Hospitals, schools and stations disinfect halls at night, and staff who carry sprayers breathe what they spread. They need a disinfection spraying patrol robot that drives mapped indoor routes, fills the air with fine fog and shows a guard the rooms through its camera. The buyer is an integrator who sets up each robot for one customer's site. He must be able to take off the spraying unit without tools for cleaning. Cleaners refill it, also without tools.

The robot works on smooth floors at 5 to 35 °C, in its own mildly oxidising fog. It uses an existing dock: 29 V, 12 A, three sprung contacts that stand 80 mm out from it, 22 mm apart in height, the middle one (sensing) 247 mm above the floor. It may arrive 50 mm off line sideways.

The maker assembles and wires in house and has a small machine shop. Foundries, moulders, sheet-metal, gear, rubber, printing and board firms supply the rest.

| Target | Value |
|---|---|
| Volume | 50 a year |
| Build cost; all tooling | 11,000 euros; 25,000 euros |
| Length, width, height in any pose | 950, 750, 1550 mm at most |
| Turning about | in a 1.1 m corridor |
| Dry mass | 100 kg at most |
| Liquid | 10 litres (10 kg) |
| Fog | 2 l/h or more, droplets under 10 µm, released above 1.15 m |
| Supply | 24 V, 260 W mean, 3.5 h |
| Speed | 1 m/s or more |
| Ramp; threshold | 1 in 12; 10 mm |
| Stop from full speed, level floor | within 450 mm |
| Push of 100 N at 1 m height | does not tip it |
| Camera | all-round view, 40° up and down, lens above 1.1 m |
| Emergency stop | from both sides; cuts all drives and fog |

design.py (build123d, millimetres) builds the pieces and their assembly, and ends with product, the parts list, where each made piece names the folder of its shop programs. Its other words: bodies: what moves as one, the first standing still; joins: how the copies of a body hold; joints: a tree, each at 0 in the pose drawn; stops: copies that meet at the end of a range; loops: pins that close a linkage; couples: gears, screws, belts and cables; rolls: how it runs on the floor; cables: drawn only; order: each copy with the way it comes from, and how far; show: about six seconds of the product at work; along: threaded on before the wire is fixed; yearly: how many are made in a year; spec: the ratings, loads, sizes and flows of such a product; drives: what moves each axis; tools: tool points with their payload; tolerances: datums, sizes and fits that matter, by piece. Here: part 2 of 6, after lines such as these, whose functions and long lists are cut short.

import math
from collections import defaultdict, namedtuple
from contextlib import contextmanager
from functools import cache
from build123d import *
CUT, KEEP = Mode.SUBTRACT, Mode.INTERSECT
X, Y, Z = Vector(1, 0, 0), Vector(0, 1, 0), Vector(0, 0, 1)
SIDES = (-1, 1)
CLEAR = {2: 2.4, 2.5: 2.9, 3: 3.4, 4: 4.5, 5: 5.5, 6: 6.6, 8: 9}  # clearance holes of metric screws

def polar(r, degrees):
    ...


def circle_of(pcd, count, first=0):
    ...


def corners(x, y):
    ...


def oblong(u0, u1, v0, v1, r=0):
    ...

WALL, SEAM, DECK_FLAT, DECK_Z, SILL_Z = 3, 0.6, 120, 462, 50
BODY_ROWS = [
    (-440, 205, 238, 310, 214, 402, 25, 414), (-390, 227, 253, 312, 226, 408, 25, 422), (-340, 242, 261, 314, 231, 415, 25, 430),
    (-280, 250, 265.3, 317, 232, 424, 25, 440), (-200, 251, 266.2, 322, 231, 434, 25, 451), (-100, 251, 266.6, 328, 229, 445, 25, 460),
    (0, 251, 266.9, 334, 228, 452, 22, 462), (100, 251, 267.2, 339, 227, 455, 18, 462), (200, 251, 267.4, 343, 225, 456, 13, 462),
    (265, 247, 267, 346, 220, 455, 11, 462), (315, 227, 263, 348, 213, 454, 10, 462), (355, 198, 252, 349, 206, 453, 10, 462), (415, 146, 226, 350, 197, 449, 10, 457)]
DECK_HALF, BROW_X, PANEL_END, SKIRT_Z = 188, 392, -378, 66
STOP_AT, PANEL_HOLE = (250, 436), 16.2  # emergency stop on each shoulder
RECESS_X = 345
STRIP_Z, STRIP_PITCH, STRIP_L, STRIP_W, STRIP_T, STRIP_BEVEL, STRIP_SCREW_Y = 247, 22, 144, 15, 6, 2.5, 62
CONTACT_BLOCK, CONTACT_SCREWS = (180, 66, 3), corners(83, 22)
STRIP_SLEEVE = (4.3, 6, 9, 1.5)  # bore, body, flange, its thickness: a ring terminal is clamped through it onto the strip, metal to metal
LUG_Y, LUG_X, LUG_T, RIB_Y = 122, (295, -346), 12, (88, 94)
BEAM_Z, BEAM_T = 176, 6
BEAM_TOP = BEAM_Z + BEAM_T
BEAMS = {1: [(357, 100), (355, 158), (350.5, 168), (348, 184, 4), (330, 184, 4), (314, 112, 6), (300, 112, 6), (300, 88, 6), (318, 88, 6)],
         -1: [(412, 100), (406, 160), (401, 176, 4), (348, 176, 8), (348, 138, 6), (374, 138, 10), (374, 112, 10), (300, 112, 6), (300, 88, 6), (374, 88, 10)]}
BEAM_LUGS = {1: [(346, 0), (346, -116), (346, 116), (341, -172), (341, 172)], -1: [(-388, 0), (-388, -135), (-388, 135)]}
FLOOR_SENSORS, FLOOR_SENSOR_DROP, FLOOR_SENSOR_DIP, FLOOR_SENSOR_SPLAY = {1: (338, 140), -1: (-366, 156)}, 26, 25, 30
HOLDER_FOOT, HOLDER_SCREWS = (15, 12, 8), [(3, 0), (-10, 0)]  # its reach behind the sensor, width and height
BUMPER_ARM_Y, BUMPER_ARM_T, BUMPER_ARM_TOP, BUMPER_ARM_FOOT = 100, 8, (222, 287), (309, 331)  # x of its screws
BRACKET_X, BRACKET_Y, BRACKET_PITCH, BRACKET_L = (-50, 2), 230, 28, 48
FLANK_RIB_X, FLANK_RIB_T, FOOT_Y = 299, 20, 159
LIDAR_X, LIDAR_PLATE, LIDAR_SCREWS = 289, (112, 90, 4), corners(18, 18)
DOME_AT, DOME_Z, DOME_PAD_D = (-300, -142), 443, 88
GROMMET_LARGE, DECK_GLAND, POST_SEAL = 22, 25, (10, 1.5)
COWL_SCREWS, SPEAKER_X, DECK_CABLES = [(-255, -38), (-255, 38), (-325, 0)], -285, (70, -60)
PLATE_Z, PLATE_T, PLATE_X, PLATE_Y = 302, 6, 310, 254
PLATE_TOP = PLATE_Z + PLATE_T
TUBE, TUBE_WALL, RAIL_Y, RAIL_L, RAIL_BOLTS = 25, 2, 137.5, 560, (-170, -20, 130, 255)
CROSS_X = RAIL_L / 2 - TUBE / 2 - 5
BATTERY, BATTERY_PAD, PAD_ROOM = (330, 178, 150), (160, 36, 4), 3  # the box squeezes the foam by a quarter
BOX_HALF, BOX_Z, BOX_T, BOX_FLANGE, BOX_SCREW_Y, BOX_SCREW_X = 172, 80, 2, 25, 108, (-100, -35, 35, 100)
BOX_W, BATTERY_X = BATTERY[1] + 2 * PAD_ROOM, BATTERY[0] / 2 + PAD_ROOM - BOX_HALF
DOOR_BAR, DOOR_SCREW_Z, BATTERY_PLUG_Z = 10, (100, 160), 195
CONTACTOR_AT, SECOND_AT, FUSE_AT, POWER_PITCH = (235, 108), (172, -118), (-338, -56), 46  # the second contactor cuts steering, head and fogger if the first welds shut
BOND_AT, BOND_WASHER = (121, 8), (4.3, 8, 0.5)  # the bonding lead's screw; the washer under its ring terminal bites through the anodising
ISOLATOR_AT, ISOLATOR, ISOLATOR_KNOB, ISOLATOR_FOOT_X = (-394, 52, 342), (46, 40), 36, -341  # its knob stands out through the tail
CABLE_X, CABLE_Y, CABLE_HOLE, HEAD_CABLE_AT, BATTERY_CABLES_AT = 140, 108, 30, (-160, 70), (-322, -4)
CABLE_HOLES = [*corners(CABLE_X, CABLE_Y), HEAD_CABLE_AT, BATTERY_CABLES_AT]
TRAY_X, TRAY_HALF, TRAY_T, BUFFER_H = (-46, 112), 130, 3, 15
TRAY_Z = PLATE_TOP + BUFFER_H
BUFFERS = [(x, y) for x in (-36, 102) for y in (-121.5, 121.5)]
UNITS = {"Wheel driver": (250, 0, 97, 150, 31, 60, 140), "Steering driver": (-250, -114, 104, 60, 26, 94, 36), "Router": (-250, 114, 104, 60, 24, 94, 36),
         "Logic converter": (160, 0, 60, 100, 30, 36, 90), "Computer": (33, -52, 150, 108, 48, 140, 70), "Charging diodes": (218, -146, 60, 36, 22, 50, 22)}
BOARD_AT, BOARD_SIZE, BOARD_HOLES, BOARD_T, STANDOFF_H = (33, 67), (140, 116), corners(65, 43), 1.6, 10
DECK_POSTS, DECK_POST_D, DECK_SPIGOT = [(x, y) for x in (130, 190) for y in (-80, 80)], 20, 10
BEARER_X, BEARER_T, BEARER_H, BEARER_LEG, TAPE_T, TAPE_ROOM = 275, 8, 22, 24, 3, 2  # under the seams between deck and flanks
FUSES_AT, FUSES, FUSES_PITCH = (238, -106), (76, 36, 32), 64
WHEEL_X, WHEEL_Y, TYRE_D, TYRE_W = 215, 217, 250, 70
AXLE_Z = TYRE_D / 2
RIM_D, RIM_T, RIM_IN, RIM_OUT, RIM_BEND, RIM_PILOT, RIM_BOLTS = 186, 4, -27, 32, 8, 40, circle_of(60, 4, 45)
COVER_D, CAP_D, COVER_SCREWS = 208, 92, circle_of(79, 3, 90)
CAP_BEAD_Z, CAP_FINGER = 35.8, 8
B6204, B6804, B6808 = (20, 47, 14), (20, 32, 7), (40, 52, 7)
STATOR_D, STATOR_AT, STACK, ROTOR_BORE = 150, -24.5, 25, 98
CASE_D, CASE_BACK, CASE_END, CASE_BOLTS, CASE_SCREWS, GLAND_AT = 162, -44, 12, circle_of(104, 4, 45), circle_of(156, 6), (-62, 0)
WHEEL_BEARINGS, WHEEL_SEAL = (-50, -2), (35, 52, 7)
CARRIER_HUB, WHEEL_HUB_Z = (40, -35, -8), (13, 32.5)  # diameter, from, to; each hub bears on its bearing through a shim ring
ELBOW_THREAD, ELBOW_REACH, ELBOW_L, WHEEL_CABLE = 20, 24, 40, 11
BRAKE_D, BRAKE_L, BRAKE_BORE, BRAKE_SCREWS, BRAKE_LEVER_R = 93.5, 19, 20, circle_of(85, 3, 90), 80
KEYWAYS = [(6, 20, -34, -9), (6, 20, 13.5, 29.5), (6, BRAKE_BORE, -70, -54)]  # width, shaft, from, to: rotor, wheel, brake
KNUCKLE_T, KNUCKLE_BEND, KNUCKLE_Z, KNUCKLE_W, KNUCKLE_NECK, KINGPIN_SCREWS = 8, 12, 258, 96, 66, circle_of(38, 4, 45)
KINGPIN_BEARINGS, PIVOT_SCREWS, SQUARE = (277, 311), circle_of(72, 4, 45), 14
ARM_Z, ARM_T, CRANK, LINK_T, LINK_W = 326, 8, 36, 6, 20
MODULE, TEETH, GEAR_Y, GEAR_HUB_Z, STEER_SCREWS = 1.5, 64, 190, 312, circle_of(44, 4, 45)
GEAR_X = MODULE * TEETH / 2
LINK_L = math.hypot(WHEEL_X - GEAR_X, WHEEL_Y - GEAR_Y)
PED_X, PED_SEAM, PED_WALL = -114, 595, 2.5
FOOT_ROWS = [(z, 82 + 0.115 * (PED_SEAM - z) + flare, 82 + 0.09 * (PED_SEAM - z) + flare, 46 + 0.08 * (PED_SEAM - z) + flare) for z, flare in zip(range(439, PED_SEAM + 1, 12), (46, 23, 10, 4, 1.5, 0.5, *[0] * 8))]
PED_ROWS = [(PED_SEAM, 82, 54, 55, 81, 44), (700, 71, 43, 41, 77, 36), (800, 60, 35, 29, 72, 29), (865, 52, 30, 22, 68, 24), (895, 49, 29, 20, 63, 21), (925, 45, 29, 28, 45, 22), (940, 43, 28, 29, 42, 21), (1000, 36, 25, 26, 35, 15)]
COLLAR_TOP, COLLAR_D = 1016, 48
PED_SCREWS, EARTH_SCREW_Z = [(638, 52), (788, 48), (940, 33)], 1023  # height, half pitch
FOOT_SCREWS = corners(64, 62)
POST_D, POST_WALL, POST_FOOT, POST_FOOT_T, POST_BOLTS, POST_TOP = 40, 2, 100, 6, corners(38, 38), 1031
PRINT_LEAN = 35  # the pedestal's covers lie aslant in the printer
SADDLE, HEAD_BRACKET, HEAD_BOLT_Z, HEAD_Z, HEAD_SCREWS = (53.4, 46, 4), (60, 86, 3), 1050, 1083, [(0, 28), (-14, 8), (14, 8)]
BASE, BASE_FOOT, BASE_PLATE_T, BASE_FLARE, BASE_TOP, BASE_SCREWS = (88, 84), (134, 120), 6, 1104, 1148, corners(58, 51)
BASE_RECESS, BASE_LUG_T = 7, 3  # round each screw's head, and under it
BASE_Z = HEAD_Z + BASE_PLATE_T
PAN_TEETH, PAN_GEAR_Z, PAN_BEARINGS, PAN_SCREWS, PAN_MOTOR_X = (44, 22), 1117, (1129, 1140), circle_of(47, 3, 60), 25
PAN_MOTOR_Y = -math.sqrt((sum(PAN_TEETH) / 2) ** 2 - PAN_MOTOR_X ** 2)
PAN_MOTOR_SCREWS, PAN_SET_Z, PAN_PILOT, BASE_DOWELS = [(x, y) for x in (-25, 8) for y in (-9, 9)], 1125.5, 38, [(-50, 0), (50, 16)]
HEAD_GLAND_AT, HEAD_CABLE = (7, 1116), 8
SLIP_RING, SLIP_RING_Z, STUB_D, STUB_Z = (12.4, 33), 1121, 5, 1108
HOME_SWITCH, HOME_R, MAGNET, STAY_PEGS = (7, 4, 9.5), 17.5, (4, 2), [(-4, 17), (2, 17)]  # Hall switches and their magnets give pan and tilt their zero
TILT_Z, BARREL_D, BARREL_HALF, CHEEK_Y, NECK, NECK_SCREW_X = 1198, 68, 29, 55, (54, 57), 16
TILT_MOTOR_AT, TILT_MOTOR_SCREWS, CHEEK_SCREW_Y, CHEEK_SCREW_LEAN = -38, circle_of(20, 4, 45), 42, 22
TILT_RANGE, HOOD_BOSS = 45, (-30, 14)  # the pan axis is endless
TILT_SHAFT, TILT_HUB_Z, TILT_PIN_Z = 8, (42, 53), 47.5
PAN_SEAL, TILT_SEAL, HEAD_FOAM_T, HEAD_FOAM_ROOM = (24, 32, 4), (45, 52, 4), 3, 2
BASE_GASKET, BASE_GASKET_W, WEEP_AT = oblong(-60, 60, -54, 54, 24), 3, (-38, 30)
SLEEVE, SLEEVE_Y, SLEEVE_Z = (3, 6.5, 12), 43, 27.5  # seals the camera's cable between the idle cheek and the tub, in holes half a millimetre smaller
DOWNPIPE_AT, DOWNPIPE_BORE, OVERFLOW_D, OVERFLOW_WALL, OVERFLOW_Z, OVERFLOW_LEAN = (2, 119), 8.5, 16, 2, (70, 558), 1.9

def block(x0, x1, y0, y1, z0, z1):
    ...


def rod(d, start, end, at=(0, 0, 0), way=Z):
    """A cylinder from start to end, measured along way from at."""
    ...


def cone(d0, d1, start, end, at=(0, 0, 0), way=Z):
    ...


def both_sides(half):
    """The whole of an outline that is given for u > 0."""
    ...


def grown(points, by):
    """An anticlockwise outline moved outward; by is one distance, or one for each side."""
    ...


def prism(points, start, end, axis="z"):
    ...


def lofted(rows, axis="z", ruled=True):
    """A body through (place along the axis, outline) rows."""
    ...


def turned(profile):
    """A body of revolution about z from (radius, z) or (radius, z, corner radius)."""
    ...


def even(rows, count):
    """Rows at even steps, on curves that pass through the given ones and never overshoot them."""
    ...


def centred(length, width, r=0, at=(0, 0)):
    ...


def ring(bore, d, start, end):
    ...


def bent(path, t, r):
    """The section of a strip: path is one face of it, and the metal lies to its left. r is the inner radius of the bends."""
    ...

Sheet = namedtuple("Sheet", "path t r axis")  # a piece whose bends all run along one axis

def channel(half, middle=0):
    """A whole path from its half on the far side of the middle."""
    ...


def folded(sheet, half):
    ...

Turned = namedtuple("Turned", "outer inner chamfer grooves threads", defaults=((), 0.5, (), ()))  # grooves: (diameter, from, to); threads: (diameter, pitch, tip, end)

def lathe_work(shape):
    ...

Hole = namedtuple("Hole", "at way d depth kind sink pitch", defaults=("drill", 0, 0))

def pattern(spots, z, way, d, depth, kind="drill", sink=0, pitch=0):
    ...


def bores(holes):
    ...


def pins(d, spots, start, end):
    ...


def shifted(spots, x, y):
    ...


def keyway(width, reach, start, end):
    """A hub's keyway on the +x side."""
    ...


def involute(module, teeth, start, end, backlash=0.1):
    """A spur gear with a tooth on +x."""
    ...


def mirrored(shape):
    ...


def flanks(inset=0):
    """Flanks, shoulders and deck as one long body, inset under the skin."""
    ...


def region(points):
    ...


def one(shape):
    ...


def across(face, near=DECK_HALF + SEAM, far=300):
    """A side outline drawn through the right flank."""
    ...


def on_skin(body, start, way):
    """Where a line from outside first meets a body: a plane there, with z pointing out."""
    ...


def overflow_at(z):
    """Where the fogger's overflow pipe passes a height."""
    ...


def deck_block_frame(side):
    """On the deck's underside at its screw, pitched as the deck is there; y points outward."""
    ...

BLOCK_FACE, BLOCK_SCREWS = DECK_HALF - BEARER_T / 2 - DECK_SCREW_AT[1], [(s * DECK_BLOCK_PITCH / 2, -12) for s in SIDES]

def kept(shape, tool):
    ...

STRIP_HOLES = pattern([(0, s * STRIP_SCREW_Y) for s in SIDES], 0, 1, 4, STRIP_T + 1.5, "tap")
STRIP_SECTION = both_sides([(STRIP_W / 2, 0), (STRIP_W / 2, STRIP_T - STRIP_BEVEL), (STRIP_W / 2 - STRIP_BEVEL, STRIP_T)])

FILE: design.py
def make_contact_block():
    """Carries the charging strips; x is up, and z points ahead."""
    length, width, t = CONTACT_BLOCK
    with BuildPart() as part:
        add(prism(centred(width, length, 4), 0, t))
        add(pins(CLEAR[3], [(z, y) for y, z in CONTACT_SCREWS], 0, t), mode=CUT)
        add(pins(STRIP_SLEEVE[1] + 0.5, [(k * STRIP_PITCH, s * STRIP_SCREW_Y) for k in (-1, 0, 1) for s in SIDES], 0, t), mode=CUT)
    return part.part


def make_contact_strip():
    with BuildPart() as part:
        add(prism(STRIP_SECTION, -STRIP_L / 2, STRIP_L / 2, "y"))
        add(bores(STRIP_HOLES), mode=CUT)
    return part.part


def make_lidar_plate():
    length, width, t = LIDAR_PLATE
    with BuildPart() as part:
        add(prism(centred(length, width, 10), 0, t))
        add(pins(CLEAR[3], LIDAR_SCREWS, 0, t) + [rod(12, 0, t)], mode=CUT)
    return part.part


def make_antenna_pad():
    with BuildPart() as part:
        add(Pos(*DOME_AT) * turned([(6, 410), (DOME_PAD_D / 2 + 6, 410), (DOME_PAD_D / 2 - 2, DOME_Z, 4), (6, DOME_Z)]))
        add(flanks(), mode=CUT)
    return part.part


# Pedestal

def foot_form(inset=0):
    return lofted([(z, centred(2 * (a - inset), 2 * (b - inset), r - inset, (PED_X, 0))) for z, a, b, r in FOOT_ROWS], ruled=False)


def cover_section(row, inset):
    _, a, b, c, w, r = row
    return grown([(PED_X + x, y, r) for x, y in both_sides([(c, -w), (a, -b), (a, b), (c, w)])], -inset)


def cover_form(inset=0):
    return lofted([(row[0] - inset / 2, cover_section(row, inset)) for row in even(PED_ROWS, 27)], ruled=False)


def under_deck(x, y):
    """The deck's underside at a screw, with z pointing down."""
    seat = on_skin(flanks(WALL), (x, y, 480), -Z)
    return Plane(seat.origin, z_dir=-seat.z_dir)


def make_pedestal_foot():
    z, a, b, r = FOOT_ROWS[-1]
    lip = lambda inset: centred(2 * (a - inset), 2 * (b - inset - 0.5), r - inset, (PED_X, 0))
    room = lofted([(427, centred(196, 188, 57, (PED_X, 0))), (z - 12, centred(2 * a - 3, 2 * b - 4, r - 2, (PED_X, 0))), (z - 3, lip(6.5)), (z + 8, lip(6.5))])
    spots = shifted(FOOT_SCREWS, PED_X, 0)
    webs = [Pos(x, y) * Rot(0, 0, math.degrees(math.atan2(y, x - PED_X))) * prism(oblong(-6, 30, -6, 6, 5), 420, 478) for x, y in spots]
    with BuildPart() as part:
        add(foot_form())
        add(prism(lip(4), z - 1, z + 6))
        add(room.cut(*webs), mode=CUT)
        add(flanks(), mode=CUT)
        add([under_deck(*spot) * rod(2.7, -15, 0) for spot in spots], mode=CUT)
    return part.part


def make_sensor_cowl():
    """The black hood behind the pedestal, over the loudspeaker."""
    plan = lambda c: [(-346 + c, -44 + c, 26 - c), (-188, -76 + c, 4), (-188, 76 - c, 4), (-346 + c, 44 - c, 26 - c)]
    roof = lambda c: prism([(-360, 400), (-180, 400), (-180, 524 - c), (-216 + c, 524 - c), (-222 + c, 484 - c, 8), (-330, 466 - c, 30), (-360, 446 - c)], -80, 80, "y")
    seats = [under_deck(*spot) for spot in COWL_SCREWS]
    with BuildPart() as part:
        add(kept(prism(plan(0), 405, 530), roof(0)))
        add(kept(prism(plan(3), 395, 530), roof(3)).cut(block(-238, -170, -90, 90, 390, 540)), mode=CUT)
        add([rod(10, 410, 465 if s.origin.X < -300 else 477, (s.origin.X, s.origin.Y, 0)) for s in seats] + [rod(50, 462, 469, (SPEAKER_X, 0, 0))])
        add([rod(44, 467, 490, (SPEAKER_X, 0, 0)), *pins(3, shifted([(0, 0), *circle_of(14, 6), *circle_of(28, 10)], SPEAKER_X, 0), 460, 470)], mode=CUT)
        add(flanks(), mode=CUT)
        add(foot_form(-0.5), mode=CUT)
        add([s * rod(2.7, -15, 0) for s in seats], mode=CUT)
    return part.part


LEAN = {side: Rot(0, -side * PRINT_LEAN, 0) for side in SIDES}


@cache
def pedestal_skin():
    top = PED_ROWS[-1][0]
    collar = Pos(PED_X, 0) * turned([(0, top - 2), (31, top - 2), (30, top + 5, 4), (COLLAR_D / 2, COLLAR_TOP, 2), (0, COLLAR_TOP)])
    return cover_form().fuse(collar).clean(), cover_form(PED_WALL).cut(block(-300, 100, -100, 100, top - 3, 1100))


def pedestal_half(side):
    """Front (1) or rear (-1) cover. Screws from the front draw its ribs onto the post across an open seam."""
    outer, room = pedestal_skin()
    spots = [(PED_X, s * y, z) for z, y in PED_SCREWS for s in SIDES]
    inside = [rod(11, -90, 90, spot, X) for spot in spots] + [block(-300, 100, -100, 100, z - 1.5, z + 1.5) for z, _ in PED_SCREWS[:2]]
    with BuildPart() as part:
        add(kept(outer, block(PED_X + side * SEAM / 2, PED_X + side * 120, -120, 120, PED_SEAM, 1100)))
        add(room.cut(*inside), mode=CUT)
        add(rod(POST_D, PED_SEAM, 1100, (PED_X, 0, 0)), mode=CUT)
        if side > 0:
            add([rod(4, -1, 100, spot, X) for spot in spots] + [rod(7.6, 4, 100, spot, X) for spot in spots], mode=CUT)
        else:
            add([rod(2.7, -14, 1, spot, X) for spot in spots], mode=CUT)
    with BuildPart() as aslant:
        add(LEAN[side] * part.part)
    return aslant.part


def make_pedestal_front():
    return pedestal_half(1)


def make_pedestal_rear():
    return pedestal_half(-1)


# Chassis

def unit_screws(name):
    x, y, *_, along, across_ = UNITS[name]
    return shifted(corners(along / 2, across_ / 2), x, y)


def turned_about(spots):
    return spots + [(-x, -y) for x, y in spots]


KINGPINS = corners(WHEEL_X, WHEEL_Y)
SMALL_UNITS = ("Steering driver", "Router", "Logic converter", "Charging diodes")
FUSES_FOOT, POWER_FOOT = [(s * FUSES_PITCH / 2, 0) for s in SIDES], [(0, s * POWER_PITCH / 2) for s in SIDES]
POWER_SCREWS, ISOLATOR_FOOT = shifted(POWER_FOOT, *CONTACTOR_AT) + shifted(POWER_FOOT, *SECOND_AT) + shifted(POWER_FOOT, *FUSE_AT), [(ISOLATOR_FOOT_X, ISOLATOR_AT[1] + s * 20) for s in SIDES]
ON_PLATE = turned_about(unit_screws("Wheel driver")) + [spot for name in SMALL_UNITS for spot in unit_screws(name)] + shifted(FUSES_FOOT, *FUSES_AT) + ISOLATOR_FOOT
BOX_SCREWS = [(x, s * BOX_SCREW_Y) for x in BOX_SCREW_X for s in SIDES]
FRAME_BOLTS = [(x, s * RAIL_Y) for x in RAIL_BOLTS for s in SIDES]
LUG_SCREWS = [(x, s * LUG_Y) for x in LUG_X for s in SIDES]
BRACKET_SCREWS = [(x + k * BRACKET_PITCH / 2, s * BRACKET_Y) for s in SIDES for x in BRACKET_X for k in SIDES]
RIB_SCREWS, BUMPER_ARM_SCREWS = corners(FLANK_RIB_X, FOOT_Y), [spot for x in BUMPER_ARM_TOP for spot in corners(x, BUMPER_ARM_Y)]
BEARER_SCREWS, MOTOR_SCREWS = corners(BEARER_X, FOOT_Y), [spot for s in SIDES for spot in shifted(STEER_SCREWS, GEAR_X, s * GEAR_Y)]
PLATE_HOLES = (pattern(ON_PLATE + BUFFERS + [BOND_AT], PLATE_TOP, -1, 4, PLATE_T + 1.5, "tap") + pattern(BOX_SCREWS + BEARER_SCREWS + POWER_SCREWS, PLATE_TOP, -1, 5, PLATE_T + 2, "tap") + pattern(MOTOR_SCREWS, PLATE_TOP, -1, CLEAR[5], PLATE_T + 1)
               + pattern([(-GEAR_X, s * GEAR_Y) for s in SIDES], PLATE_TOP, -1, 12, PLATE_T + 1, "ream") + pattern(BUMPER_ARM_SCREWS, PLATE_TOP, -1, CLEAR[5], PLATE_T + 1, sink=11.4))


def make_chassis_plate():
    half = [(PLATE_X, 180, 10), (258, PLATE_Y, 16), (-258, PLATE_Y, 16), (-PLATE_X, 180, 10), (-PLATE_X, 140, 6), (-362, 140, 8)]
    with BuildPart() as part:
        add(prism(half + [(x, -y, r) for x, y, r in half[::-1]], PLATE_Z, PLATE_TOP))
        add(prism(oblong(-52, 112, -96, 96, 15), PLATE_Z, PLATE_TOP), mode=CUT)
        for d, spots in ((58.2, KINGPINS), (CLEAR[5], [p for spot in KINGPINS for p in shifted(PIVOT_SCREWS, *spot)]), (32.2, [(GEAR_X, s * GEAR_Y) for s in SIDES]),
                         (OVERFLOW_D + 4, [overflow_at(PLATE_TOP - PLATE_T / 2)]), (CLEAR[5], LUG_SCREWS + BRACKET_SCREWS + RIB_SCREWS), (CLEAR[6], DECK_POSTS + FRAME_BOLTS), (CLEAR[8], shifted(POST_BOLTS, PED_X, 0)), (CABLE_HOLE, CABLE_HOLES + [(PED_X, 0)])):
            add(pins(max(d, PLATE_T), spots, PLATE_Z, PLATE_TOP), mode=CUT)
        add(bores(PLATE_HOLES), mode=CUT)
    return part.part


def square_tube(length):
    return prism(centred(TUBE, TUBE, 3), -length / 2, length / 2, "x").cut(prism(centred(TUBE - 2 * TUBE_WALL, TUBE - 2 * TUBE_WALL, 1), -length, length, "x"))


RAIL_HOLES = [hole for way, d in ((-1, 7), (1, 16)) for hole in pattern([(x, 0) for x in RAIL_BOLTS], -way * TUBE / 2, way, d, TUBE_WALL + 1)]  # the large ones pass nut and socket
CROSS_L, CROSS_HOLES = 2 * RAIL_Y - TUBE, pattern([(0, 0)], -TUBE / 2, 1, 5, 4)  # a vent for welding


def make_frame_rail():
    with BuildPart() as part:
        add(square_tube(RAIL_L))
        add(bores(RAIL_HOLES), mode=CUT)
    return part.part


def make_cross_tube():
    with BuildPart() as part:
        add(square_tube(CROSS_L))
        add(bores(CROSS_HOLES), mode=CUT)
    return part.part


BOX_FLOOR = BOX_Z + BOX_T
BOX_FRONT, BOX_LIP_Z, BOX_LIP = BATTERY_X + BATTERY[0] / 2 + PAD_ROOM, BOX_FLOOR + BATTERY[2] + PAD_ROOM, 44
DOOR_BAR_Y = BOX_W / 2 + BOX_T + DOOR_BAR / 2
DOOR_SCREWS = [(s * DOOR_BAR_Y, z) for s in SIDES for z in DOOR_SCREW_Z]
BELLY_PAN = Sheet([(-BOX_HALF, BOX_Z), (BOX_FRONT + BOX_T, BOX_Z), (BOX_FRONT + BOX_T, BOX_LIP_Z + BOX_T), (BOX_FRONT - BOX_LIP, BOX_LIP_Z + BOX_T)], BOX_T, 3, "y")
BOX_SIDE = Sheet([(BOX_W / 2 + BOX_FLANGE, PLATE_Z), (BOX_W / 2, PLATE_Z), (BOX_W / 2, BOX_Z - 4)], BOX_T, 3, "x")
BATTERY_DOOR = Sheet([(BOX_LIP - BOX_HALF, BOX_LIP_Z + BOX_T), (-BOX_HALF - BOX_T, BOX_LIP_Z + BOX_T), (-BOX_HALF - BOX_T, BOX_Z - 2)], BOX_T, 3, "y")
DOOR_BAR_Z = (DOOR_SCREW_Z[0] - 12, DOOR_SCREW_Z[1] + 12)
DOOR_BAR_HOLES = [Hole((-DOOR_BAR / 2, 0, z), (1, 0, 0), 5, DOOR_BAR + 2, "tap") for z in DOOR_SCREW_Z]


def make_belly_pan():
    """Floor and front of the battery box; its lip holds the battery down."""
    with BuildPart() as part:
        add(folded(BELLY_PAN, BOX_W / 2))
        add(pins(8, [(s * 140, 0) for s in SIDES], BOX_Z, BOX_FLOOR), mode=CUT)
    return part.part


def make_box_side():
    y, flange = BOX_W / 2, BOX_SCREW_X[-1] + 18
    with BuildPart() as part:
        add(folded(BOX_SIDE, BOX_HALF))
        add([block(s * flange, s * 200, y - 1, y + 30, PLATE_Z - 12, PLATE_Z) for s in SIDES], mode=CUT)
        add(pins(CLEAR[5] + 0.5, [(x, BOX_SCREW_Y) for x in BOX_SCREW_X], PLATE_Z - 5, PLATE_Z), mode=CUT)
    return part.part


def make_door_bar():
    """Welded to each side of the box, for the door's screws."""
    with BuildPart() as part:
        add(prism(centred(DOOR_BAR, DOOR_BAR), *DOOR_BAR_Z))
        add(bores(DOOR_BAR_HOLES), mode=CUT)
    return part.part


def make_battery_door():
    """With the tail and this door off, the battery slides out backward."""
    half, x = DOOR_BAR_Y + 6, -BOX_HALF
    with BuildPart() as part:
        add(folded(BATTERY_DOOR, half))
        add([block(x - 5, 0, s * (BOX_W / 2 - 2), s * 120, DOOR_BAR_Z[1], PLATE_Z) for s in SIDES], mode=CUT)
        add([prism(centred(76, 34, 5, (0, BATTERY_PLUG_Z)), x - 5, x + 1, "x"), *(rod(CLEAR[5] + 0.5, x - 5, x + 1, (0, y, z), X) for y, z in DOOR_SCREWS)], mode=CUT)
    return part.part


ISOLATOR_BRACKET = Sheet([(ISOLATOR_AT[0], ISOLATOR_AT[2] + 28), (ISOLATOR_AT[0], PLATE_TOP), (ISOLATOR_FOOT_X + 7, PLATE_TOP)], 3, 3, "y")
ISOLATOR_SCREWS = corners(18, 18)


def make_isolator_bracket():
    x, y, z = ISOLATOR_AT
    with BuildPart() as part:
        add(folded(ISOLATOR_BRACKET, 30))
        add([rod(ISOLATOR_KNOB + 2, x - 1, x + 4, (0, 0, z), X), *(rod(CLEAR[4], x - 1, x + 4, (0, u, z + v), X) for u, v in ISOLATOR_SCREWS)], mode=CUT)
        add(pins(CLEAR[4], shifted(ISOLATOR_FOOT, 0, -y), PLATE_TOP, PLATE_TOP + 4), mode=CUT)
    return part.part


BUMPER_ARM_HOLES = [Hole((x, z, BUMPER_ARM_T / 2), (0, way, 0), 5, 13, "tap") for spots, z, way in ((BUMPER_ARM_TOP, PLATE_Z, -1), (BUMPER_ARM_FOOT, BEAM_TOP, 1)) for x in spots]


def make_bumper_arm():
    """Hangs under the plate, astride the cross tube, and carries a bumper beam; in front it also backs the charging strips. Drawn flat: its y is the robot's z."""
    root, tip, notch = BUMPER_ARM_TOP[0] - 17, RECESS_X - WALL - 0.5, [CROSS_X + s * (TUBE / 2 + 2) for s in SIDES]
    with BuildPart() as part:
        add(prism([(root, PLATE_Z), (root, PLATE_Z - 30, 10), (BUMPER_ARM_FOOT[0] - 11, BEAM_TOP), (tip, BEAM_TOP), (tip, PLATE_Z, 4)], 0, BUMPER_ARM_T))
        add([prism(oblong(*notch, PLATE_Z - TUBE - 2, PLATE_Z + 5, 2), 0, BUMPER_ARM_T), prism([(258, 254, 5), (305, 208, 8), (323, 208, 6), (323, 278, 6), (298, 278, 6), (290, 254, 8)], 0, BUMPER_ARM_T)], mode=CUT)
        add(bores(BUMPER_ARM_HOLES), mode=CUT)
    return part.part


def beam_screws(end):
    return [(end * x, s * BUMPER_ARM_Y) for x in BUMPER_ARM_FOOT for s in SIDES]


def holder_frames(end):
    """Under a beam; x is the way that the drop sensor looks."""
    (x, y), (ahead, aside) = FLOOR_SENSORS[end], polar(1, FLOOR_SENSOR_SPLAY)
    return [Plane((x, s * y, BEAM_Z), x_dir=(end * ahead, s * aside, 0), z_dir=Z).location for s in SIDES]


def beam_holes(end):
    spots = [tuple((frame * Pos(*screw)).position)[:2] for frame in holder_frames(end) for screw in HOLDER_SCREWS]
    return pattern(spots, BEAM_TOP, -1, 4, BEAM_T + 1)


def bumper_beam(end):
    """Stands close behind the skin, and takes its knocks to the arms."""
    half = [(end * x, *rest) for x, *rest in BEAMS[end]]
    with BuildPart() as part:
        add(prism(half + [(x, -y, *r) for x, y, *r in half[::-1]], BEAM_Z, BEAM_TOP))
        add(pins(BEAM_T, BEAM_LUGS[end] + beam_screws(end), BEAM_Z, BEAM_TOP) + bores(beam_holes(end)), mode=CUT)
    return part.part


def make_front_beam():
    return bumper_beam(1)


def make_rear_beam():
    return bumper_beam(-1)


FLOOR_SENSOR_SEAT = Pos(0, 0, -FLOOR_SENSOR_DROP) * Rot(0, FLOOR_SENSOR_DIP, 0) * Plane.YZ.location


def make_sensor_holder():
    """Screwed under a bumper beam; it aims a drop sensor"""
    reach, width, height = HOLDER_FOOT
    with BuildPart() as part:
        add(FLOOR_SENSOR_SEAT * prism(both_sides([(12, -12, 11), (12, 8, 10), (width / 2, 19), (width / 2, 32)]), -WALL, 0))
        add(block(-reach, reach, -width / 2, width / 2, -height, 0))
        add([block(-20, 20, -20, 20, 0, 20), FLOOR_SENSOR_SEAT * block(-20, 20, -20, 40, 0, 20)], mode=CUT)
        add([FLOOR_SENSOR_SEAT * rod(PANEL_HOLE, -WALL, 0), *pins(2.7, HOLDER_SCREWS, -height, 0)], mode=CUT)
    return part.part


CLINCH = {4: (5.4, 7.9, 2), 5: (6.4, 8.7, 2), 6: (8.7, 11, 4)}  # hole, diameter and height of the nut
BOARD_SCREWS = shifted(BOARD_HOLES, *BOARD_AT)
TRAY_HOLES = pattern(unit_screws("Computer"), TRAY_Z + TRAY_T, -1, CLINCH[4][0], TRAY_T + 1) + pattern(BOARD_SCREWS, TRAY_Z + TRAY_T, -1, 3, TRAY_T + 1, "tap")


def make_electronics_tray():
    with BuildPart() as part:
        add(prism(oblong(*TRAY_X, -TRAY_HALF, TRAY_HALF, 6), TRAY_Z, TRAY_Z + TRAY_T))
        add(pins(CLEAR[4], BUFFERS, TRAY_Z, TRAY_Z + TRAY_T) + [prism(centred(90, 56, 10, BOARD_AT), TRAY_Z, TRAY_Z + TRAY_T)], mode=CUT)
        add(bores(TRAY_HOLES), mode=CUT)
    return part.part


def turned_piece(shape, holes=(), cuts=()):
    with BuildPart() as part:
        add(lathe_work(shape))
        if holes or cuts:
            add([*bores(holes), *cuts], mode=CUT)
    return part.part


DECK_POST = Turned((PLATE_TOP, (DECK_POST_D, DECK_Z - WALL), (DECK_SPIGOT, DECK_Z)))  # the riser is screwed down on the spigot, not on the plastic
DECK_POST_HOLES = pattern([(0, 0)], PLATE_TOP, 1, 6, 15, "tap") + pattern([(0, 0)], DECK_Z, -1, 6, 16, "tap")


def make_deck_post():
    return turned_piece(DECK_POST, DECK_POST_HOLES)


def bearer_line(drop):
    """The underside of the shoulder over a bearer's outer face, from nose to tail, lowered by drop."""
    y = DECK_HALF + BEARER_T / 2
    return [(x, round(deck - (deck - high) * (y - DECK_FLAT) / (top - DECK_FLAT) - WALL - drop, 1)) for x, _, _, _, top, high, _, deck in even(BODY_ROWS, 19)[-3:1:-1]]


def bearer_sheet(side):
    path = [(side * (FOOT_Y - 10), PLATE_TOP), (side * (DECK_HALF + BEARER_T / 2), PLATE_TOP), (side * (DECK_HALF + BEARER_T / 2), DECK_Z)]
    return Sheet(path[::side], BEARER_T, 12, "x")


def block_seats(side):
    """The two screws of a deck block, on the bearer's outer face."""
    return [deck_block_frame(side) * Plane((x, BLOCK_FACE + BEARER_T, z), z_dir=Y).location for x, z in BLOCK_SCREWS]


def bearer_holes(side):
    feet = pattern([(s * BEARER_X, side * FOOT_Y) for s in SIDES], PLATE_TOP + BEARER_T, -1, CLEAR[5], BEARER_T + 1)
    return feet + [Hole(tuple(round(v, 2) for v in seat.position), (0, -side, 0), 4, BEARER_T + 1) for seat in block_seats(side)]


@cache
def make_deck_bearer_right():
    """Carries the edge of the deck and the shoulder of a flank. Its feet are turned inward, and screwed from above."""
    top, under = bearer_line(TAPE_ROOM), bearer_line(TAPE_ROOM + BEARER_H)
    legs = [region(oblong(x - BEARER_LEG / 2, x + BEARER_LEG / 2, PLATE_Z, min(under, key=lambda p: abs(p[0] - x))[1] + BEARER_H / 2)) for x in (-BEARER_X, BEARER_X)]
    with BuildPart() as part:
        add(folded(bearer_sheet(-1), 400))
        add(across(one(region(top + under[::-1]).fuse(*legs).clean()), FOOT_Y - 20), mode=KEEP)
        add(bores(bearer_holes(-1)), mode=CUT)
    return part.part


def make_deck_bearer_left():
    return mirrored(make_deck_bearer_right())


def make_post_foot():
    with BuildPart() as part:
        add(prism(centred(POST_FOOT, POST_FOOT, 8), PLATE_TOP, PLATE_TOP + POST_FOOT_T))
        add(pins(CLEAR[8], POST_BOLTS, PLATE_Z, 320) + [rod(POST_D - 2 * POST_WALL, PLATE_Z, 320)], mode=CUT)
    return part.part


POST_HOLES = [Hole((POST_D / 2, 0, EARTH_SCREW_Z), (-1, 0, 0), 4, POST_WALL + 2, "tap")]  # earths the head cable's screen


def make_pedestal_post():
    with BuildPart() as part:
        add(ring(POST_D - 2 * POST_WALL, POST_D, PLATE_TOP + POST_FOOT_T, POST_TOP))
        add(bores(POST_HOLES), mode=CUT)
    return part.part


SADDLE_TOP, SADDLE_BEVEL = HEAD_Z - HEAD_BRACKET[2], 2.7  # the bevels clear the bracket's bends
HEAD_SADDLE = Sheet(channel([(SADDLE[0] / 2, POST_TOP), (SADDLE[0] / 2, SADDLE_TOP)]), SADDLE[2], 4, "y")
SADDLE_HOLES = [Hole((s * SADDLE[0] / 2, 0, HEAD_BOLT_Z + 2), (-s, 0, 0), CLINCH[6][0], SADDLE[2] + 1) for s in SIDES]


def make_head_saddle(bevelled=True):
    """Welded on the post. The head bracket sits on the whole length of both cheeks, which set the pan axis upright and keep the head from rolling about its screws."""
    length, width, t = SADDLE
    bevel = [(length / 2, SADDLE_TOP - SADDLE_BEVEL), (length / 2, SADDLE_TOP), (length / 2 - SADDLE_BEVEL, SADDLE_TOP)]
    with BuildPart() as part:
        add(folded(HEAD_SADDLE, width / 2))
        add([rod(GROMMET_LARGE, POST_TOP, POST_TOP + t), *bores(SADDLE_HOLES)], mode=CUT)
        if bevelled:
            add([prism([(s * x, z) for x, z in bevel], -width, width, "y") for s in SIDES], mode=CUT)
    return part.part


# Wheel drive
BEARING_D, BEARING_W = B6204[0] + 0.01, B6204[2]  # seats k6
BEARING_OD = B6204[1] - 0.02  # the outer rings are pressed in
SLIP_D = B6204[0] - 0.02  # slides through a bearing
MOTOR_HOUSING = Turned((-51.8, (58, CASE_BACK), (CASE_D, CASE_END)), (-51.8, (41, WHEEL_BEARINGS[0]), (BEARING_OD, WHEEL_BEARINGS[0] + BEARING_W), (STATOR_D - 5, STATOR_AT), (STATOR_D + 0.05, CASE_END)))
MOTOR_HOUSING_HOLES = pattern(CASE_BOLTS, CASE_BACK, 1, 6, 10, "tap") + pattern(CASE_SCREWS, CASE_END, -1, 3, 8, "tap") + pattern([GLAND_AT], CASE_BACK, 1, ELBOW_THREAD, 11, "tap", pitch=1.5)
MOTOR_COVER = Turned((WHEEL_BEARINGS[1], (58, 9.5), (STATOR_D, CASE_END), (CASE_D, 16), (60, 21)), (WHEEL_BEARINGS[1], (BEARING_OD, WHEEL_BEARINGS[1] + BEARING_W), (41, 14), (WHEEL_SEAL[1], 21)))
MOTOR_COVER_HOLES = pattern(CASE_SCREWS, 16, -1, CLEAR[3], 5)

ROTOR_CARRIER = Turned((CARRIER_HUB[1], (CARRIER_HUB[0], -27), (ROTOR_BORE + 6, STATOR_AT), (ROTOR_BORE - 0.04, STATOR_AT + STACK)), (CARRIER_HUB[1], (BEARING_D + 0.02, CARRIER_HUB[2]), (ROTOR_BORE - 8, STATOR_AT + STACK)))
ROTOR_CARRIER_HOLES = pattern(circle_of(67, 6, 30), -27, 1, 20, 20)  # for lightness
# The brake's seat pilots the axle in the housing's bearing before the magnets reach the stator
AXLE = Turned((-81, (8, -72), (SLIP_D, -52), (BEARING_D, CARRIER_HUB[2]), (27, WHEEL_BEARINGS[1]), (BEARING_D, 30.5), (16, 41)), grooves=[(13.8, 30.5, 33)], threads=[(16, 1.5, 41, 33)])
WHEEL_HUB = Turned((WHEEL_HUB_Z[0], (WHEEL_SEAL[0], 22), (72, RIM_OUT - RIM_T), (RIM_PILOT - 0.5, WHEEL_HUB_Z[1])), (WHEEL_HUB_Z[0], (BEARING_D + 0.02, WHEEL_HUB_Z[1])))
WHEEL_HUB_HOLES = pattern(RIM_BOLTS, RIM_OUT - RIM_T, -1, 6, 8, "tap")
HUB_KEYWAY = (6, 12.9)  # width, reach from the axis
RIM_HOLES = pattern(RIM_BOLTS, RIM_OUT, -1, CLEAR[6], RIM_T + 1) + pattern(COVER_SCREWS, RIM_OUT, -1, 3, RIM_T + 1, "tap")


def make_motor_housing():
    return turned_piece(MOTOR_HOUSING, MOTOR_HOUSING_HOLES)


def make_motor_cover():
    return turned_piece(MOTOR_COVER, MOTOR_COVER_HOLES)


def make_rotor_carrier():
    return turned_piece(ROTOR_CARRIER, ROTOR_CARRIER_HOLES, [keyway(*HUB_KEYWAY, *CARRIER_HUB[1:])])


def key_floor(width, shaft):
    return shaft / 2 - {2: 1.2, 3: 1.8, 4: 2.5, 6: 3.5}[width]  # DIN 6885


def key_seat(width, shaft, start, end, height=10):
    """A round-ended key's room on the +x side of a shaft."""
    floor = key_floor(width, shaft)
    return prism(oblong(-width / 2, width / 2, start, end, width / 2), floor, floor + height, "x")


def make_axle():
    return turned_piece(AXLE, cuts=[key_seat(*seat) for seat in KEYWAYS])


def make_wheel_hub():
    return turned_piece(WHEEL_HUB, WHEEL_HUB_HOLES, [keyway(*HUB_KEYWAY, *WHEEL_HUB_Z)])


def make_wheel_rim():
    with BuildPart() as part:
        add(turned(bent([(RIM_D / 2, RIM_IN), (RIM_D / 2, RIM_OUT), (RIM_PILOT / 2, RIM_OUT)], RIM_T, RIM_BEND)))
        add(bores(RIM_HOLES), mode=CUT)
    return part.part


def make_wheel_cover():
    r, cap = COVER_D / 2, CAP_D / 2
    with BuildPart() as part:
        add(turned([(36.2, RIM_OUT), (cap + 3, RIM_OUT), (cap + 3, 38.5), (r - 8, 37.5), (r - 3, 35.5), (r, 35.5), (r - 6, 40, 5), (cap, 41), (cap, CAP_BEAD_Z), (cap + 1, CAP_BEAD_Z), (cap + 1, RIM_OUT + 2), (36.2, RIM_OUT + 2)]))
        add(pins(CLEAR[3], COVER_SCREWS, RIM_OUT, RIM_OUT + 3), mode=CUT)
    return part.part


def make_hub_cap():
    """Three fingers of its skirt snap behind the cover's bead, with a ramp each way."""
    r, foot, w = CAP_D / 2 - 0.2, RIM_OUT + 2, CAP_FINGER / 2
    barb = turned([(r - 0.5, foot), (r, foot), (r + 0.8, foot + 1), (r + 0.8, foot + 1.2), (r, CAP_BEAD_Z + 0.1), (r - 0.5, CAP_BEAD_Z + 0.1)]) & block(40, 50, -w, w, foot, 40)
    with BuildPart() as part:
        add(turned([(r - 1, foot), (r, foot), (r, 41.2), (22, 44.5, 150), (0, 44.5), (0, 42.9), (22, 42.9, 150), (r - 1, 40)]))
        add([Rot(0, 0, 120 * k) * barb for k in range(3)])
        add([Rot(0, 0, 120 * k) * block(40, 50, s * w, s * (w + 1), RIM_OUT, 39.9) for k in range(3) for s in SIDES], mode=CUT)
    return part.part


# Steering. A knuckle's origin is on the floor under its kingpin, and -y points outward
KNUCKLE_TOP, LEG_Y = KNUCKLE_Z + KNUCKLE_T, -CASE_BACK
KNUCKLE = Sheet([(LEG_Y + KNUCKLE_T, AXLE_Z - KNUCKLE_W / 2), (LEG_Y + KNUCKLE_T, KNUCKLE_TOP), (-KNUCKLE_NECK / 2, KNUCKLE_TOP)], KNUCKLE_T, KNUCKLE_BEND, "x")
KNUCKLE_HOLES = ([Hole((x, LEG_Y + KNUCKLE_T, AXLE_Z + z), (0, -1, 0), 4, KNUCKLE_T + 1.5, "tap") for x, z in BRAKE_SCREWS]
                 + [Hole((x, LEG_Y + KNUCKLE_T, AXLE_Z + z), (0, -1, 0), CLEAR[6], KNUCKLE_T + 1, sink=13.6) for x, z in CASE_BOLTS]
                 + pattern(KINGPIN_SCREWS, KNUCKLE_Z, 1, CLEAR[6], KNUCKLE_T + 1, sink=13.6) + pattern([(0, 0)], KNUCKLE_Z, 1, 16, KNUCKLE_T + 1, "ream"))
SPACER_Z, SQUARE_Z = KINGPIN_BEARINGS[0] + BEARING_W, ARM_Z - 0.5  # the square starts inside the shim ring, so that the nut clamps the inner rings
KINGPIN = Turned((KNUCKLE_TOP - 4, (15.97, KNUCKLE_TOP), (52, KNUCKLE_TOP + 8), (27, KINGPIN_BEARINGS[0]), (BEARING_D, SPACER_Z), (SLIP_D, ARM_Z + ARM_T - 0.5), (12, 352)), grooves=[(9.4, ARM_Z + ARM_T - 0.5, 336.3)], threads=[(12, 1.75, 352, 336.3)])
KINGPIN_SPACER = Turned((SPACER_Z, (27, KINGPIN_BEARINGS[1])), (SPACER_Z, (B6204[0] + 0.2, KINGPIN_BEARINGS[1])), 0.3)
KINGPIN_HOLES = pattern(KINGPIN_SCREWS, KNUCKLE_TOP, 1, 6, 10, "tap")
# The lower bearing carries the robot on its shoulder; the upper one stands 0.2 clear of its own, so that no clamp load goes through the balls
KINGPIN_HOUSING = Turned((KINGPIN_BEARINGS[0], (58, PLATE_Z - 8), (82, PLATE_Z), (58, 324)), (KINGPIN_BEARINGS[0], (BEARING_OD, SPACER_Z), (41, KINGPIN_BEARINGS[1] - 0.2), (BEARING_OD, 324)))
KINGPIN_HOUSING_HOLES = pattern(PIVOT_SCREWS, PLATE_Z, -1, 5, 10, "tap")
CRANK_HOLE = pattern([(0, CRANK)], ARM_Z + ARM_T, -1, 6, ARM_T + 2, "tap")
GEAR_D = MODULE * (TEETH + 2)
# The drive gear's hub runs in a bearing close under the teeth, which takes the pull of link and teeth off the motor's shaft
GEAR_BEARING_TOP, GEAR_SCREW_Z, GEAR_SLOT = ARM_Z - 1, PLATE_TOP + 12, (18, 8)  # the slot: width, height
GEAR_BEARING_Z = GEAR_BEARING_TOP - B6804[2]
GEAR_HOUSING = Turned((PLATE_TOP, (56, GEAR_SCREW_Z), (35, GEAR_BEARING_TOP)), (PLATE_TOP, (29, GEAR_BEARING_Z), (B6804[1] - 0.01, GEAR_BEARING_TOP)), 0.3)
GEAR_HOUSING_HOLES = pattern(STEER_SCREWS, PLATE_TOP, 1, CLEAR[5], GEAR_SCREW_Z - PLATE_TOP + 1)
DRIVE_GEAR = Turned((PLATE_TOP, (SLIP_D, GEAR_BEARING_TOP), (23, ARM_Z), (GEAR_D, ARM_Z + ARM_T)), (PLATE_TOP, (12.02, ARM_Z + ARM_T)))
IDLER_GEAR = Turned((GEAR_HUB_Z, (30, ARM_Z), (GEAR_D, ARM_Z + ARM_T)), (GEAR_HUB_Z, (16, ARM_Z + ARM_T)))
GEAR_KEYWAY, GEAR_SET_Z = (4, 7.9), PLATE_TOP + 5
DRIVE_GEAR_HOLES = CRANK_HOLE + [Hole((0, B6804[0] / 2, GEAR_SET_Z), (0, -1, 0), 5, 7, "tap")]
IDLER_PIN = Turned((PLATE_Z - 14, (10, PLATE_Z + 0.5), (11.98, PLATE_TOP), (22, GEAR_HUB_Z - 0.1), (11.95, 338)), grooves=[(7.8, PLATE_Z - 2.5, PLATE_Z + 0.5), (9, 334.2, 335.35)], threads=[(10, 1.5, PLATE_Z - 14, PLATE_Z - 2.5)])
LINK_Z = ARM_Z + ARM_T + 1.1
LINK_HOLES = pattern([(0, 0), (LINK_L, 0)], LINK_T, -1, 10, LINK_T + 1, "ream")


def make_knuckle():
    w, neck, back = KNUCKLE_W / 2, KNUCKLE_NECK / 2, LEG_Y + KNUCKLE_T
    with BuildPart() as part:
        add(folded(KNUCKLE, w))
        add(prism(both_sides([(w, AXLE_Z - w, 10), (w, AXLE_Z + w, 20), (neck, AXLE_Z + 85, 20), (neck, KNUCKLE_TOP + 5)]), -50, 60, "y"), mode=KEEP)
        add(block(-w, w, -50, 0, KNUCKLE_Z - 1, KNUCKLE_TOP + 1).cut(rod(2 * neck, 250, 280)), mode=CUT)
        add([rod(58.2, LEG_Y, back, (0, 0, AXLE_Z), Y), *bores(KNUCKLE_HOLES)], mode=CUT)
    return part.part


def make_kingpin():
    return turned_piece(KINGPIN, KINGPIN_HOLES, [block(-15, 15, -15, 15, SQUARE_Z, ARM_Z + ARM_T).cut(prism(centred(SQUARE - 0.03, SQUARE - 0.03), SQUARE_Z - 1, 340))])


def make_kingpin_spacer():
    return turned_piece(KINGPIN_SPACER)


def make_kingpin_housing():
    return turned_piece(KINGPIN_HOUSING, KINGPIN_HOUSING_HOLES)


def make_steering_arm():
    with BuildPart() as part:
        add(prism(both_sides([(19, -18, 16), (10, CRANK + 11, 9)]), ARM_Z, ARM_Z + ARM_T))
        add([prism(centred(SQUARE, SQUARE), ARM_Z, ARM_Z + ARM_T), *bores(CRANK_HOLE)], mode=CUT)
    return part.part


def gear(shape, module, teeth, start, end, holes=(), cuts=(), turn=0):
    with BuildPart() as part:
        add(lathe_work(shape))
        add(ring(module * (teeth - 4), module * (teeth + 4), start, end).cut(Rot(0, 0, turn) * involute(module, teeth, start - 1, end + 1)), mode=CUT)
        add([*bores(holes), *cuts], mode=CUT)
    return part.part


def make_drive_gear():
    return gear(DRIVE_GEAR, MODULE, TEETH, ARM_Z, ARM_Z + ARM_T, DRIVE_GEAR_HOLES, [keyway(*GEAR_KEYWAY, 300, 340)])


def make_gear_bearing_housing():
    """Lies under the steering motor's screws, and is centred on its shaft by a sleeve while they are tightened. The slot leads to the gear's set screw."""
    width, height = GEAR_SLOT
    return turned_piece(GEAR_HOUSING, GEAR_HOUSING_HOLES, [prism(centred(width, GEAR_D), PLATE_TOP, PLATE_TOP + height)])


def make_idler_gear():
    """Its teeth stand half a pitch on from the drive gear's."""
    return gear(IDLER_GEAR, MODULE, TEETH, ARM_Z, ARM_Z + ARM_T, CRANK_HOLE, turn=180 / TEETH)


def make_idler_pin():
    return turned_piece(IDLER_PIN)


def make_steering_link():
    with BuildPart() as part:
        add(prism(oblong(-LINK_W / 2, LINK_L + LINK_W / 2, -LINK_W / 2, LINK_W / 2, LINK_W / 2), 0, LINK_T))
        add(bores(LINK_HOLES), mode=CUT)
    return part.part


# Camera head, about the pan axis
BASE_PLATE_HOLES = (pattern(HEAD_SCREWS, BASE_Z, -1, 4, BASE_PLATE_T + 1.5, "tap") + pattern(shifted(PAN_MOTOR_SCREWS, PAN_MOTOR_X, PAN_MOTOR_Y), HEAD_Z, 1, CLEAR[3], BASE_PLATE_T + 1, sink=6.9)
                    + pattern(BASE_SCREWS, BASE_Z, -1, 3, BASE_PLATE_T + 1, "tap") + pattern([WEEP_AT], BASE_Z, -1, 2, BASE_PLATE_T + 1)
                    + pattern(BASE_DOWELS, BASE_Z, -1, 3, BASE_PLATE_T + 1, "ream") + pattern(STAY_PEGS, BASE_Z, -1, 3.2, BASE_PLATE_T + 1))
# The dowel holes are reamed through plate and base together, in the jig that cuts the bearing housing's seat and holds the gears' centre distance
PAN_BASE_HOLES = pattern(BASE_DOWELS, BASE_Z, 1, 3.02, 7, "ream") + pattern([(0, 0)], BASE_TOP, -1, PAN_PILOT, 4)
PAN_UPSTAND = BASE_TOP + 4  # the housing stands up into the neck, so that nothing runs from the roof to its seal
PAN_HOUSING = Turned((PAN_BEARINGS[0], (40, BASE_TOP - 8), (54, BASE_TOP - 3), (PAN_PILOT - 0.04, PAN_UPSTAND)), (PAN_BEARINGS[0], (B6804[1] - 0.01, PAN_BEARINGS[0] + B6804[2]), (29, PAN_BEARINGS[1]), (B6804[1] - 0.01, PAN_UPSTAND)), 0.3)
PAN_HOUSING_HOLES = pattern(PAN_SCREWS, BASE_TOP - 3, -1, 3, 6, "tap")
NECK_Z, NECK_SCREWS, NECK_FLANGE = BASE_TOP + 1, [(s * NECK_SCREW_X, 0) for s in SIDES], 44
FLANGE_Z, FLANGE_TOP = PAN_UPSTAND + 5, PAN_UPSTAND + 9
PAN_CLIP = (19, PAN_GEAR_Z - 1.3, PAN_GEAR_Z)  # groove for the circlip, DIN 471
PAN_SHAFT = Turned((PAN_GEAR_Z - 2.5, (BEARING_D, PAN_BEARINGS[1] + B6804[2]), (PAN_SEAL[0], FLANGE_Z), (NECK_FLANGE, FLANGE_TOP)), (PAN_GEAR_Z - 2.5, (SLIP_RING[0] + 0.1, FLANGE_TOP)), 0.3, [PAN_CLIP])
PAN_SHAFT_HOLES = pattern(NECK_SCREWS, FLANGE_Z, 1, CLEAR[4], 5)
# The pan shaft is hollow, and takes a shallow key
PAN_KEY, PINION_KEY, TILT_KEY = (3, B6804[0], PAN_GEAR_Z + 0.5, PAN_GEAR_Z + 10.5), (2, 6, 28.5, 38.5), (2, TILT_SHAFT, TILT_HUB_Z[0] + 0.4, TILT_HUB_Z[0] + 10.4)
PAN_KEYWAY, PINION_KEYWAY, TILT_KEYWAY = (3, 11.4), (2, 4), (2, 5)
PAN_GEAR_TOP, PAN_PINION_TOP = PAN_BEARINGS[0] - 1, PAN_GEAR_Z + 12
PAN_GEAR = Turned((PAN_GEAR_Z, (PAN_TEETH[0] + 2, PAN_GEAR_Z + 5), (32, PAN_GEAR_TOP)), (PAN_GEAR_Z, (BEARING_D + 0.02, PAN_GEAR_TOP)), 0.3)
PAN_GEAR_HOLES = pattern([(0, HOME_R)], PAN_GEAR_Z, 1, MAGNET[0] + 0.1, MAGNET[1])
PAN_PINION = Turned((PAN_GEAR_Z, (PAN_TEETH[1] + 2, PAN_GEAR_Z + 5), (15, PAN_PINION_TOP)), (PAN_GEAR_Z, (6.02, PAN_PINION_TOP)), 0.3)
PAN_PINION_HOLES = [Hole((-7.5, 0, PAN_SET_Z), (1, 0, 0), 3, 5.5, "tap")]
# Barrel and cheeks are drawn along z, which is the robot's y; their y points down
TILT_SEAL_Z = BARREL_HALF + 1
JOURNAL, JOURNAL_D, CHEEK_BORE = TILT_SEAL_Z + TILT_SEAL[2], B6808[0] - 0.03, B6808[1] + 0.03  # both rings are bonded
BARREL_END, CHEEK_FACE = JOURNAL + B6808[2], TILT_SEAL_Z - 0.3
BARREL = Turned((-BARREL_END, (JOURNAL_D, -JOURNAL), (43.5, 1 - JOURNAL), (TILT_SEAL[0], -BARREL_HALF), (BARREL_D, BARREL_HALF), (TILT_SEAL[0], JOURNAL - 1), (43.5, JOURNAL), (JOURNAL_D, BARREL_END)),
                (-BARREL_END, (12.1, TILT_MOTOR_AT), (30, BARREL_END)))
BARREL_CABLE_Y, BARREL_FLAT = 22.5, 27.5  # the flat seats on the neck
BARREL_HOLES = (pattern(TILT_MOTOR_SCREWS, -BARREL_END, 1, CLEAR[3], 4, sink=6.9) + [Hole((x, BARREL_FLAT, 0), (0, -1, 0), 4, 9, "tap") for x, _ in NECK_SCREWS] + [Hole((0, BARREL_FLAT, BARREL_CABLE_Y), (0, -1, 0), 7, 14.5)])
DRIVE_CHEEK = Turned((CHEEK_FACE, (BARREL_D, CHEEK_Y)), (CHEEK_FACE, (CHEEK_BORE, BARREL_END), (49, TILT_HUB_Z[0]), (30, TILT_HUB_Z[1])), 0.5)
IDLE_CHEEK = DRIVE_CHEEK._replace(inner=(CHEEK_FACE, (CHEEK_BORE, BARREL_END), (49, 50)))
TILT_HUB = Turned((TILT_HUB_Z[0], (29.96, TILT_HUB_Z[1])), (TILT_HUB_Z[0], (TILT_SHAFT + 0.02, TILT_HUB_Z[1])))  # keyed to the motor; bonded and cross-pinned in the drive cheek
TILT_HUB_HOLES = [Hole((0, -15, TILT_PIN_Z), (0, 1, 0), 4.1, 8.5)]
TILT_MAGNETS = [polar(HOME_R, 90 + s * (TILT_RANGE + 1)) for s in SIDES]


def radial(degrees, z, d, depth, kind):
    """A hole into a cheek's rim, so many degrees from the top."""
    return Hole((*polar(BARREL_D / 2, degrees - 90), z), (*polar(1, degrees + 90), 0), d, depth, kind)


CHEEK_SCREWS = [radial(s * CHEEK_SCREW_LEAN, CHEEK_SCREW_Y, 3, 6, "tap") for s in SIDES]
DRIVE_CHEEK_HOLES = CHEEK_SCREWS + [radial(0, TILT_PIN_Z, 5, 10, "drill"), Hole((0, -24, TILT_PIN_Z), (0, 1, 0), 4, 11, "tap")]
IDLE_CHEEK_HOLES = CHEEK_SCREWS + [radial(0, SLEEVE_Y, SLEEVE[1] - 0.5, 11, "drill"), *pattern(TILT_MAGNETS, 50, 1, MAGNET[0] + 0.1, 1.5)]


BRACKET = Sheet(channel([(HEAD_BRACKET[0] / 2, HEAD_Z), (HEAD_BRACKET[0] / 2, POST_TOP + 4)])[::-1], HEAD_BRACKET[2], 3, "y")


def make_head_bracket():
    (_, width, t), low = HEAD_BRACKET, BRACKET.path[0][1]
    with BuildPart() as part:
        add(folded(BRACKET, width / 2))
        add(prism(both_sides([(width / 2, low, 40), (width / 2, HEAD_Z + 5)]), -40, 40, "x"), mode=KEEP)
        add([rod(CLEAR[6], -40, 40, (0, 0, HEAD_BOLT_Z + 2), X), *pins(CLEAR[4], HEAD_SCREWS, HEAD_Z - t, HEAD_Z)], mode=CUT)
    return part.part


def make_pan_base_plate():
    with BuildPart() as part:
        add(prism(centred(*BASE_FOOT, 8), HEAD_Z, BASE_Z))
        add(bores(BASE_PLATE_HOLES), mode=CUT)
    return part.part


def make_pan_base():
    """Its corners are bevelled, so that the camera clears them at full tilt, whichever way it looks"""
    swept = lambda c: cone(2 * (TILT_Z - HEAD_Z) - 3 * c, 2 * (TILT_Z - BASE_TOP - 1) - 3 * c, HEAD_Z, BASE_TOP + 1)
    shape = lambda c, r: [(BASE_Z - c, centred(BASE_FOOT[0] - 3 - 7 * c, BASE_FOOT[1] - 3 - 6 * c, r)), (BASE_FLARE - c, centred(BASE[0] - 2 * c, BASE[1] - 2 * c, 7 - c)), (BASE_TOP - 1.2 * c, centred(BASE[0] - 2 * c, BASE[1] - 2 * c, 7 - c))]
    groove = lambda by: prism(grown(BASE_GASKET, by), BASE_Z, BASE_Z + HEAD_FOAM_ROOM)
    with BuildPart() as part:
        add(lofted(shape(0, 8)))
        fillet(part.edges().group_by(Axis.Z)[-1], 2)
        add(swept(0), mode=KEEP)
        add((lofted(shape(2.5, 20)) & swept(2.5)).cut(*pins(8, BASE_DOWELS, BASE_Z, BASE_Z + 10)), mode=CUT)
        add(pins(BASE_RECESS + 1, BASE_SCREWS, BASE_Z, BASE_Z + BASE_LUG_T))
        add(pins(CLEAR[3], BASE_SCREWS, BASE_Z, BASE_FLARE) + pins(BASE_RECESS, BASE_SCREWS, BASE_Z + BASE_LUG_T, BASE_FLARE), mode=CUT)
        add([*bores(PAN_BASE_HOLES), rod(PANEL_HOLE, 38, 48, (0, *HEAD_GLAND_AT), X), groove(0.2).cut(groove(-BASE_GASKET_W - 0.2))], mode=CUT)
        add(bores(pattern(PAN_SCREWS, BASE_TOP, -1, CLEAR[3], 4, sink=6.9)), mode=CUT)
    return part.part


def foam_frame(outer, width):
    with BuildPart() as part:
        add(prism(outer, 0, HEAD_FOAM_T))
        add(prism(grown(outer, -width), 0, HEAD_FOAM_T), mode=CUT)
    return part.part


def make_pan_base_gasket():
    return foam_frame(BASE_GASKET, BASE_GASKET_W)


def make_pan_bearing_housing():
    return turned_piece(PAN_HOUSING, PAN_HOUSING_HOLES)


def make_pan_shaft():
    return turned_piece(PAN_SHAFT, PAN_SHAFT_HOLES, [key_seat(*PAN_KEY)])


def make_pan_gear():
    return gear(PAN_GEAR, 1, PAN_TEETH[0], PAN_GEAR_Z, PAN_GEAR_Z + 5, PAN_GEAR_HOLES, [keyway(*PAN_KEYWAY, PAN_GEAR_Z, PAN_GEAR_TOP)])


def make_pan_pinion():
    return gear(PAN_PINION, 1, PAN_TEETH[1], PAN_GEAR_Z, PAN_GEAR_Z + 5, PAN_PINION_HOLES, [keyway(*PINION_KEYWAY, PAN_GEAR_Z, PAN_PINION_TOP)])


HOME_SWITCH_Z = PAN_GEAR_Z - 2 - HOME_SWITCH[2]


def make_slip_ring_stay():
    """Keeps the slip ring's stub from turning, and carries the pan axis's home switch"""
    with BuildPart() as part:
        add([block(-7, 5, 11, 22, BASE_Z, HOME_SWITCH_Z), block(-7, 5, 11, 14, HOME_SWITCH_Z, STUB_Z + 4), block(-5, 5, -4.5, 14, STUB_Z, STUB_Z + 4), *pins(3, STAY_PEGS, BASE_Z - 3, BASE_Z)])
        add(rod(STUB_D + 0.4, STUB_Z, STUB_Z + 4) & block(-2.2, 2.2, -4, 4, STUB_Z, STUB_Z + 4), mode=CUT)
    return part.part


def make_neck():
    length, width = NECK
    with BuildPart() as part:
        add(lofted([(NECK_Z, centred(length, width, 8)), (TILT_Z - 33, centred(length, width, 8)), (TILT_Z - 25, centred(length - 14, width, 8))]))
        add([block(-30, 30, -40, 40, TILT_Z - BARREL_FLAT, TILT_Z), rod(NECK_FLANGE + 0.3, NECK_Z, FLANGE_TOP), *pins(CLEAR[4], NECK_SCREWS, NECK_Z, TILT_Z)], mode=CUT)
        add(prism(oblong(-5, 5, -5, BARREL_CABLE_Y + 3.5, 4), FLANGE_TOP, TILT_Z), mode=CUT)
    return part.part


def make_tilt_barrel():
    return turned_piece(BARREL, BARREL_HOLES, [block(-30, 30, BARREL_FLAT, 40, -40, 40)])


def make_tilt_hub():
    return turned_piece(TILT_HUB, TILT_HUB_HOLES, [keyway(*TILT_KEYWAY, *TILT_HUB_Z)])


def make_drive_cheek():
    return turned_piece(DRIVE_CHEEK, DRIVE_CHEEK_HOLES)


def make_idle_cheek():
    return turned_piece(IDLE_CHEEK, IDLE_CHEEK_HOLES)
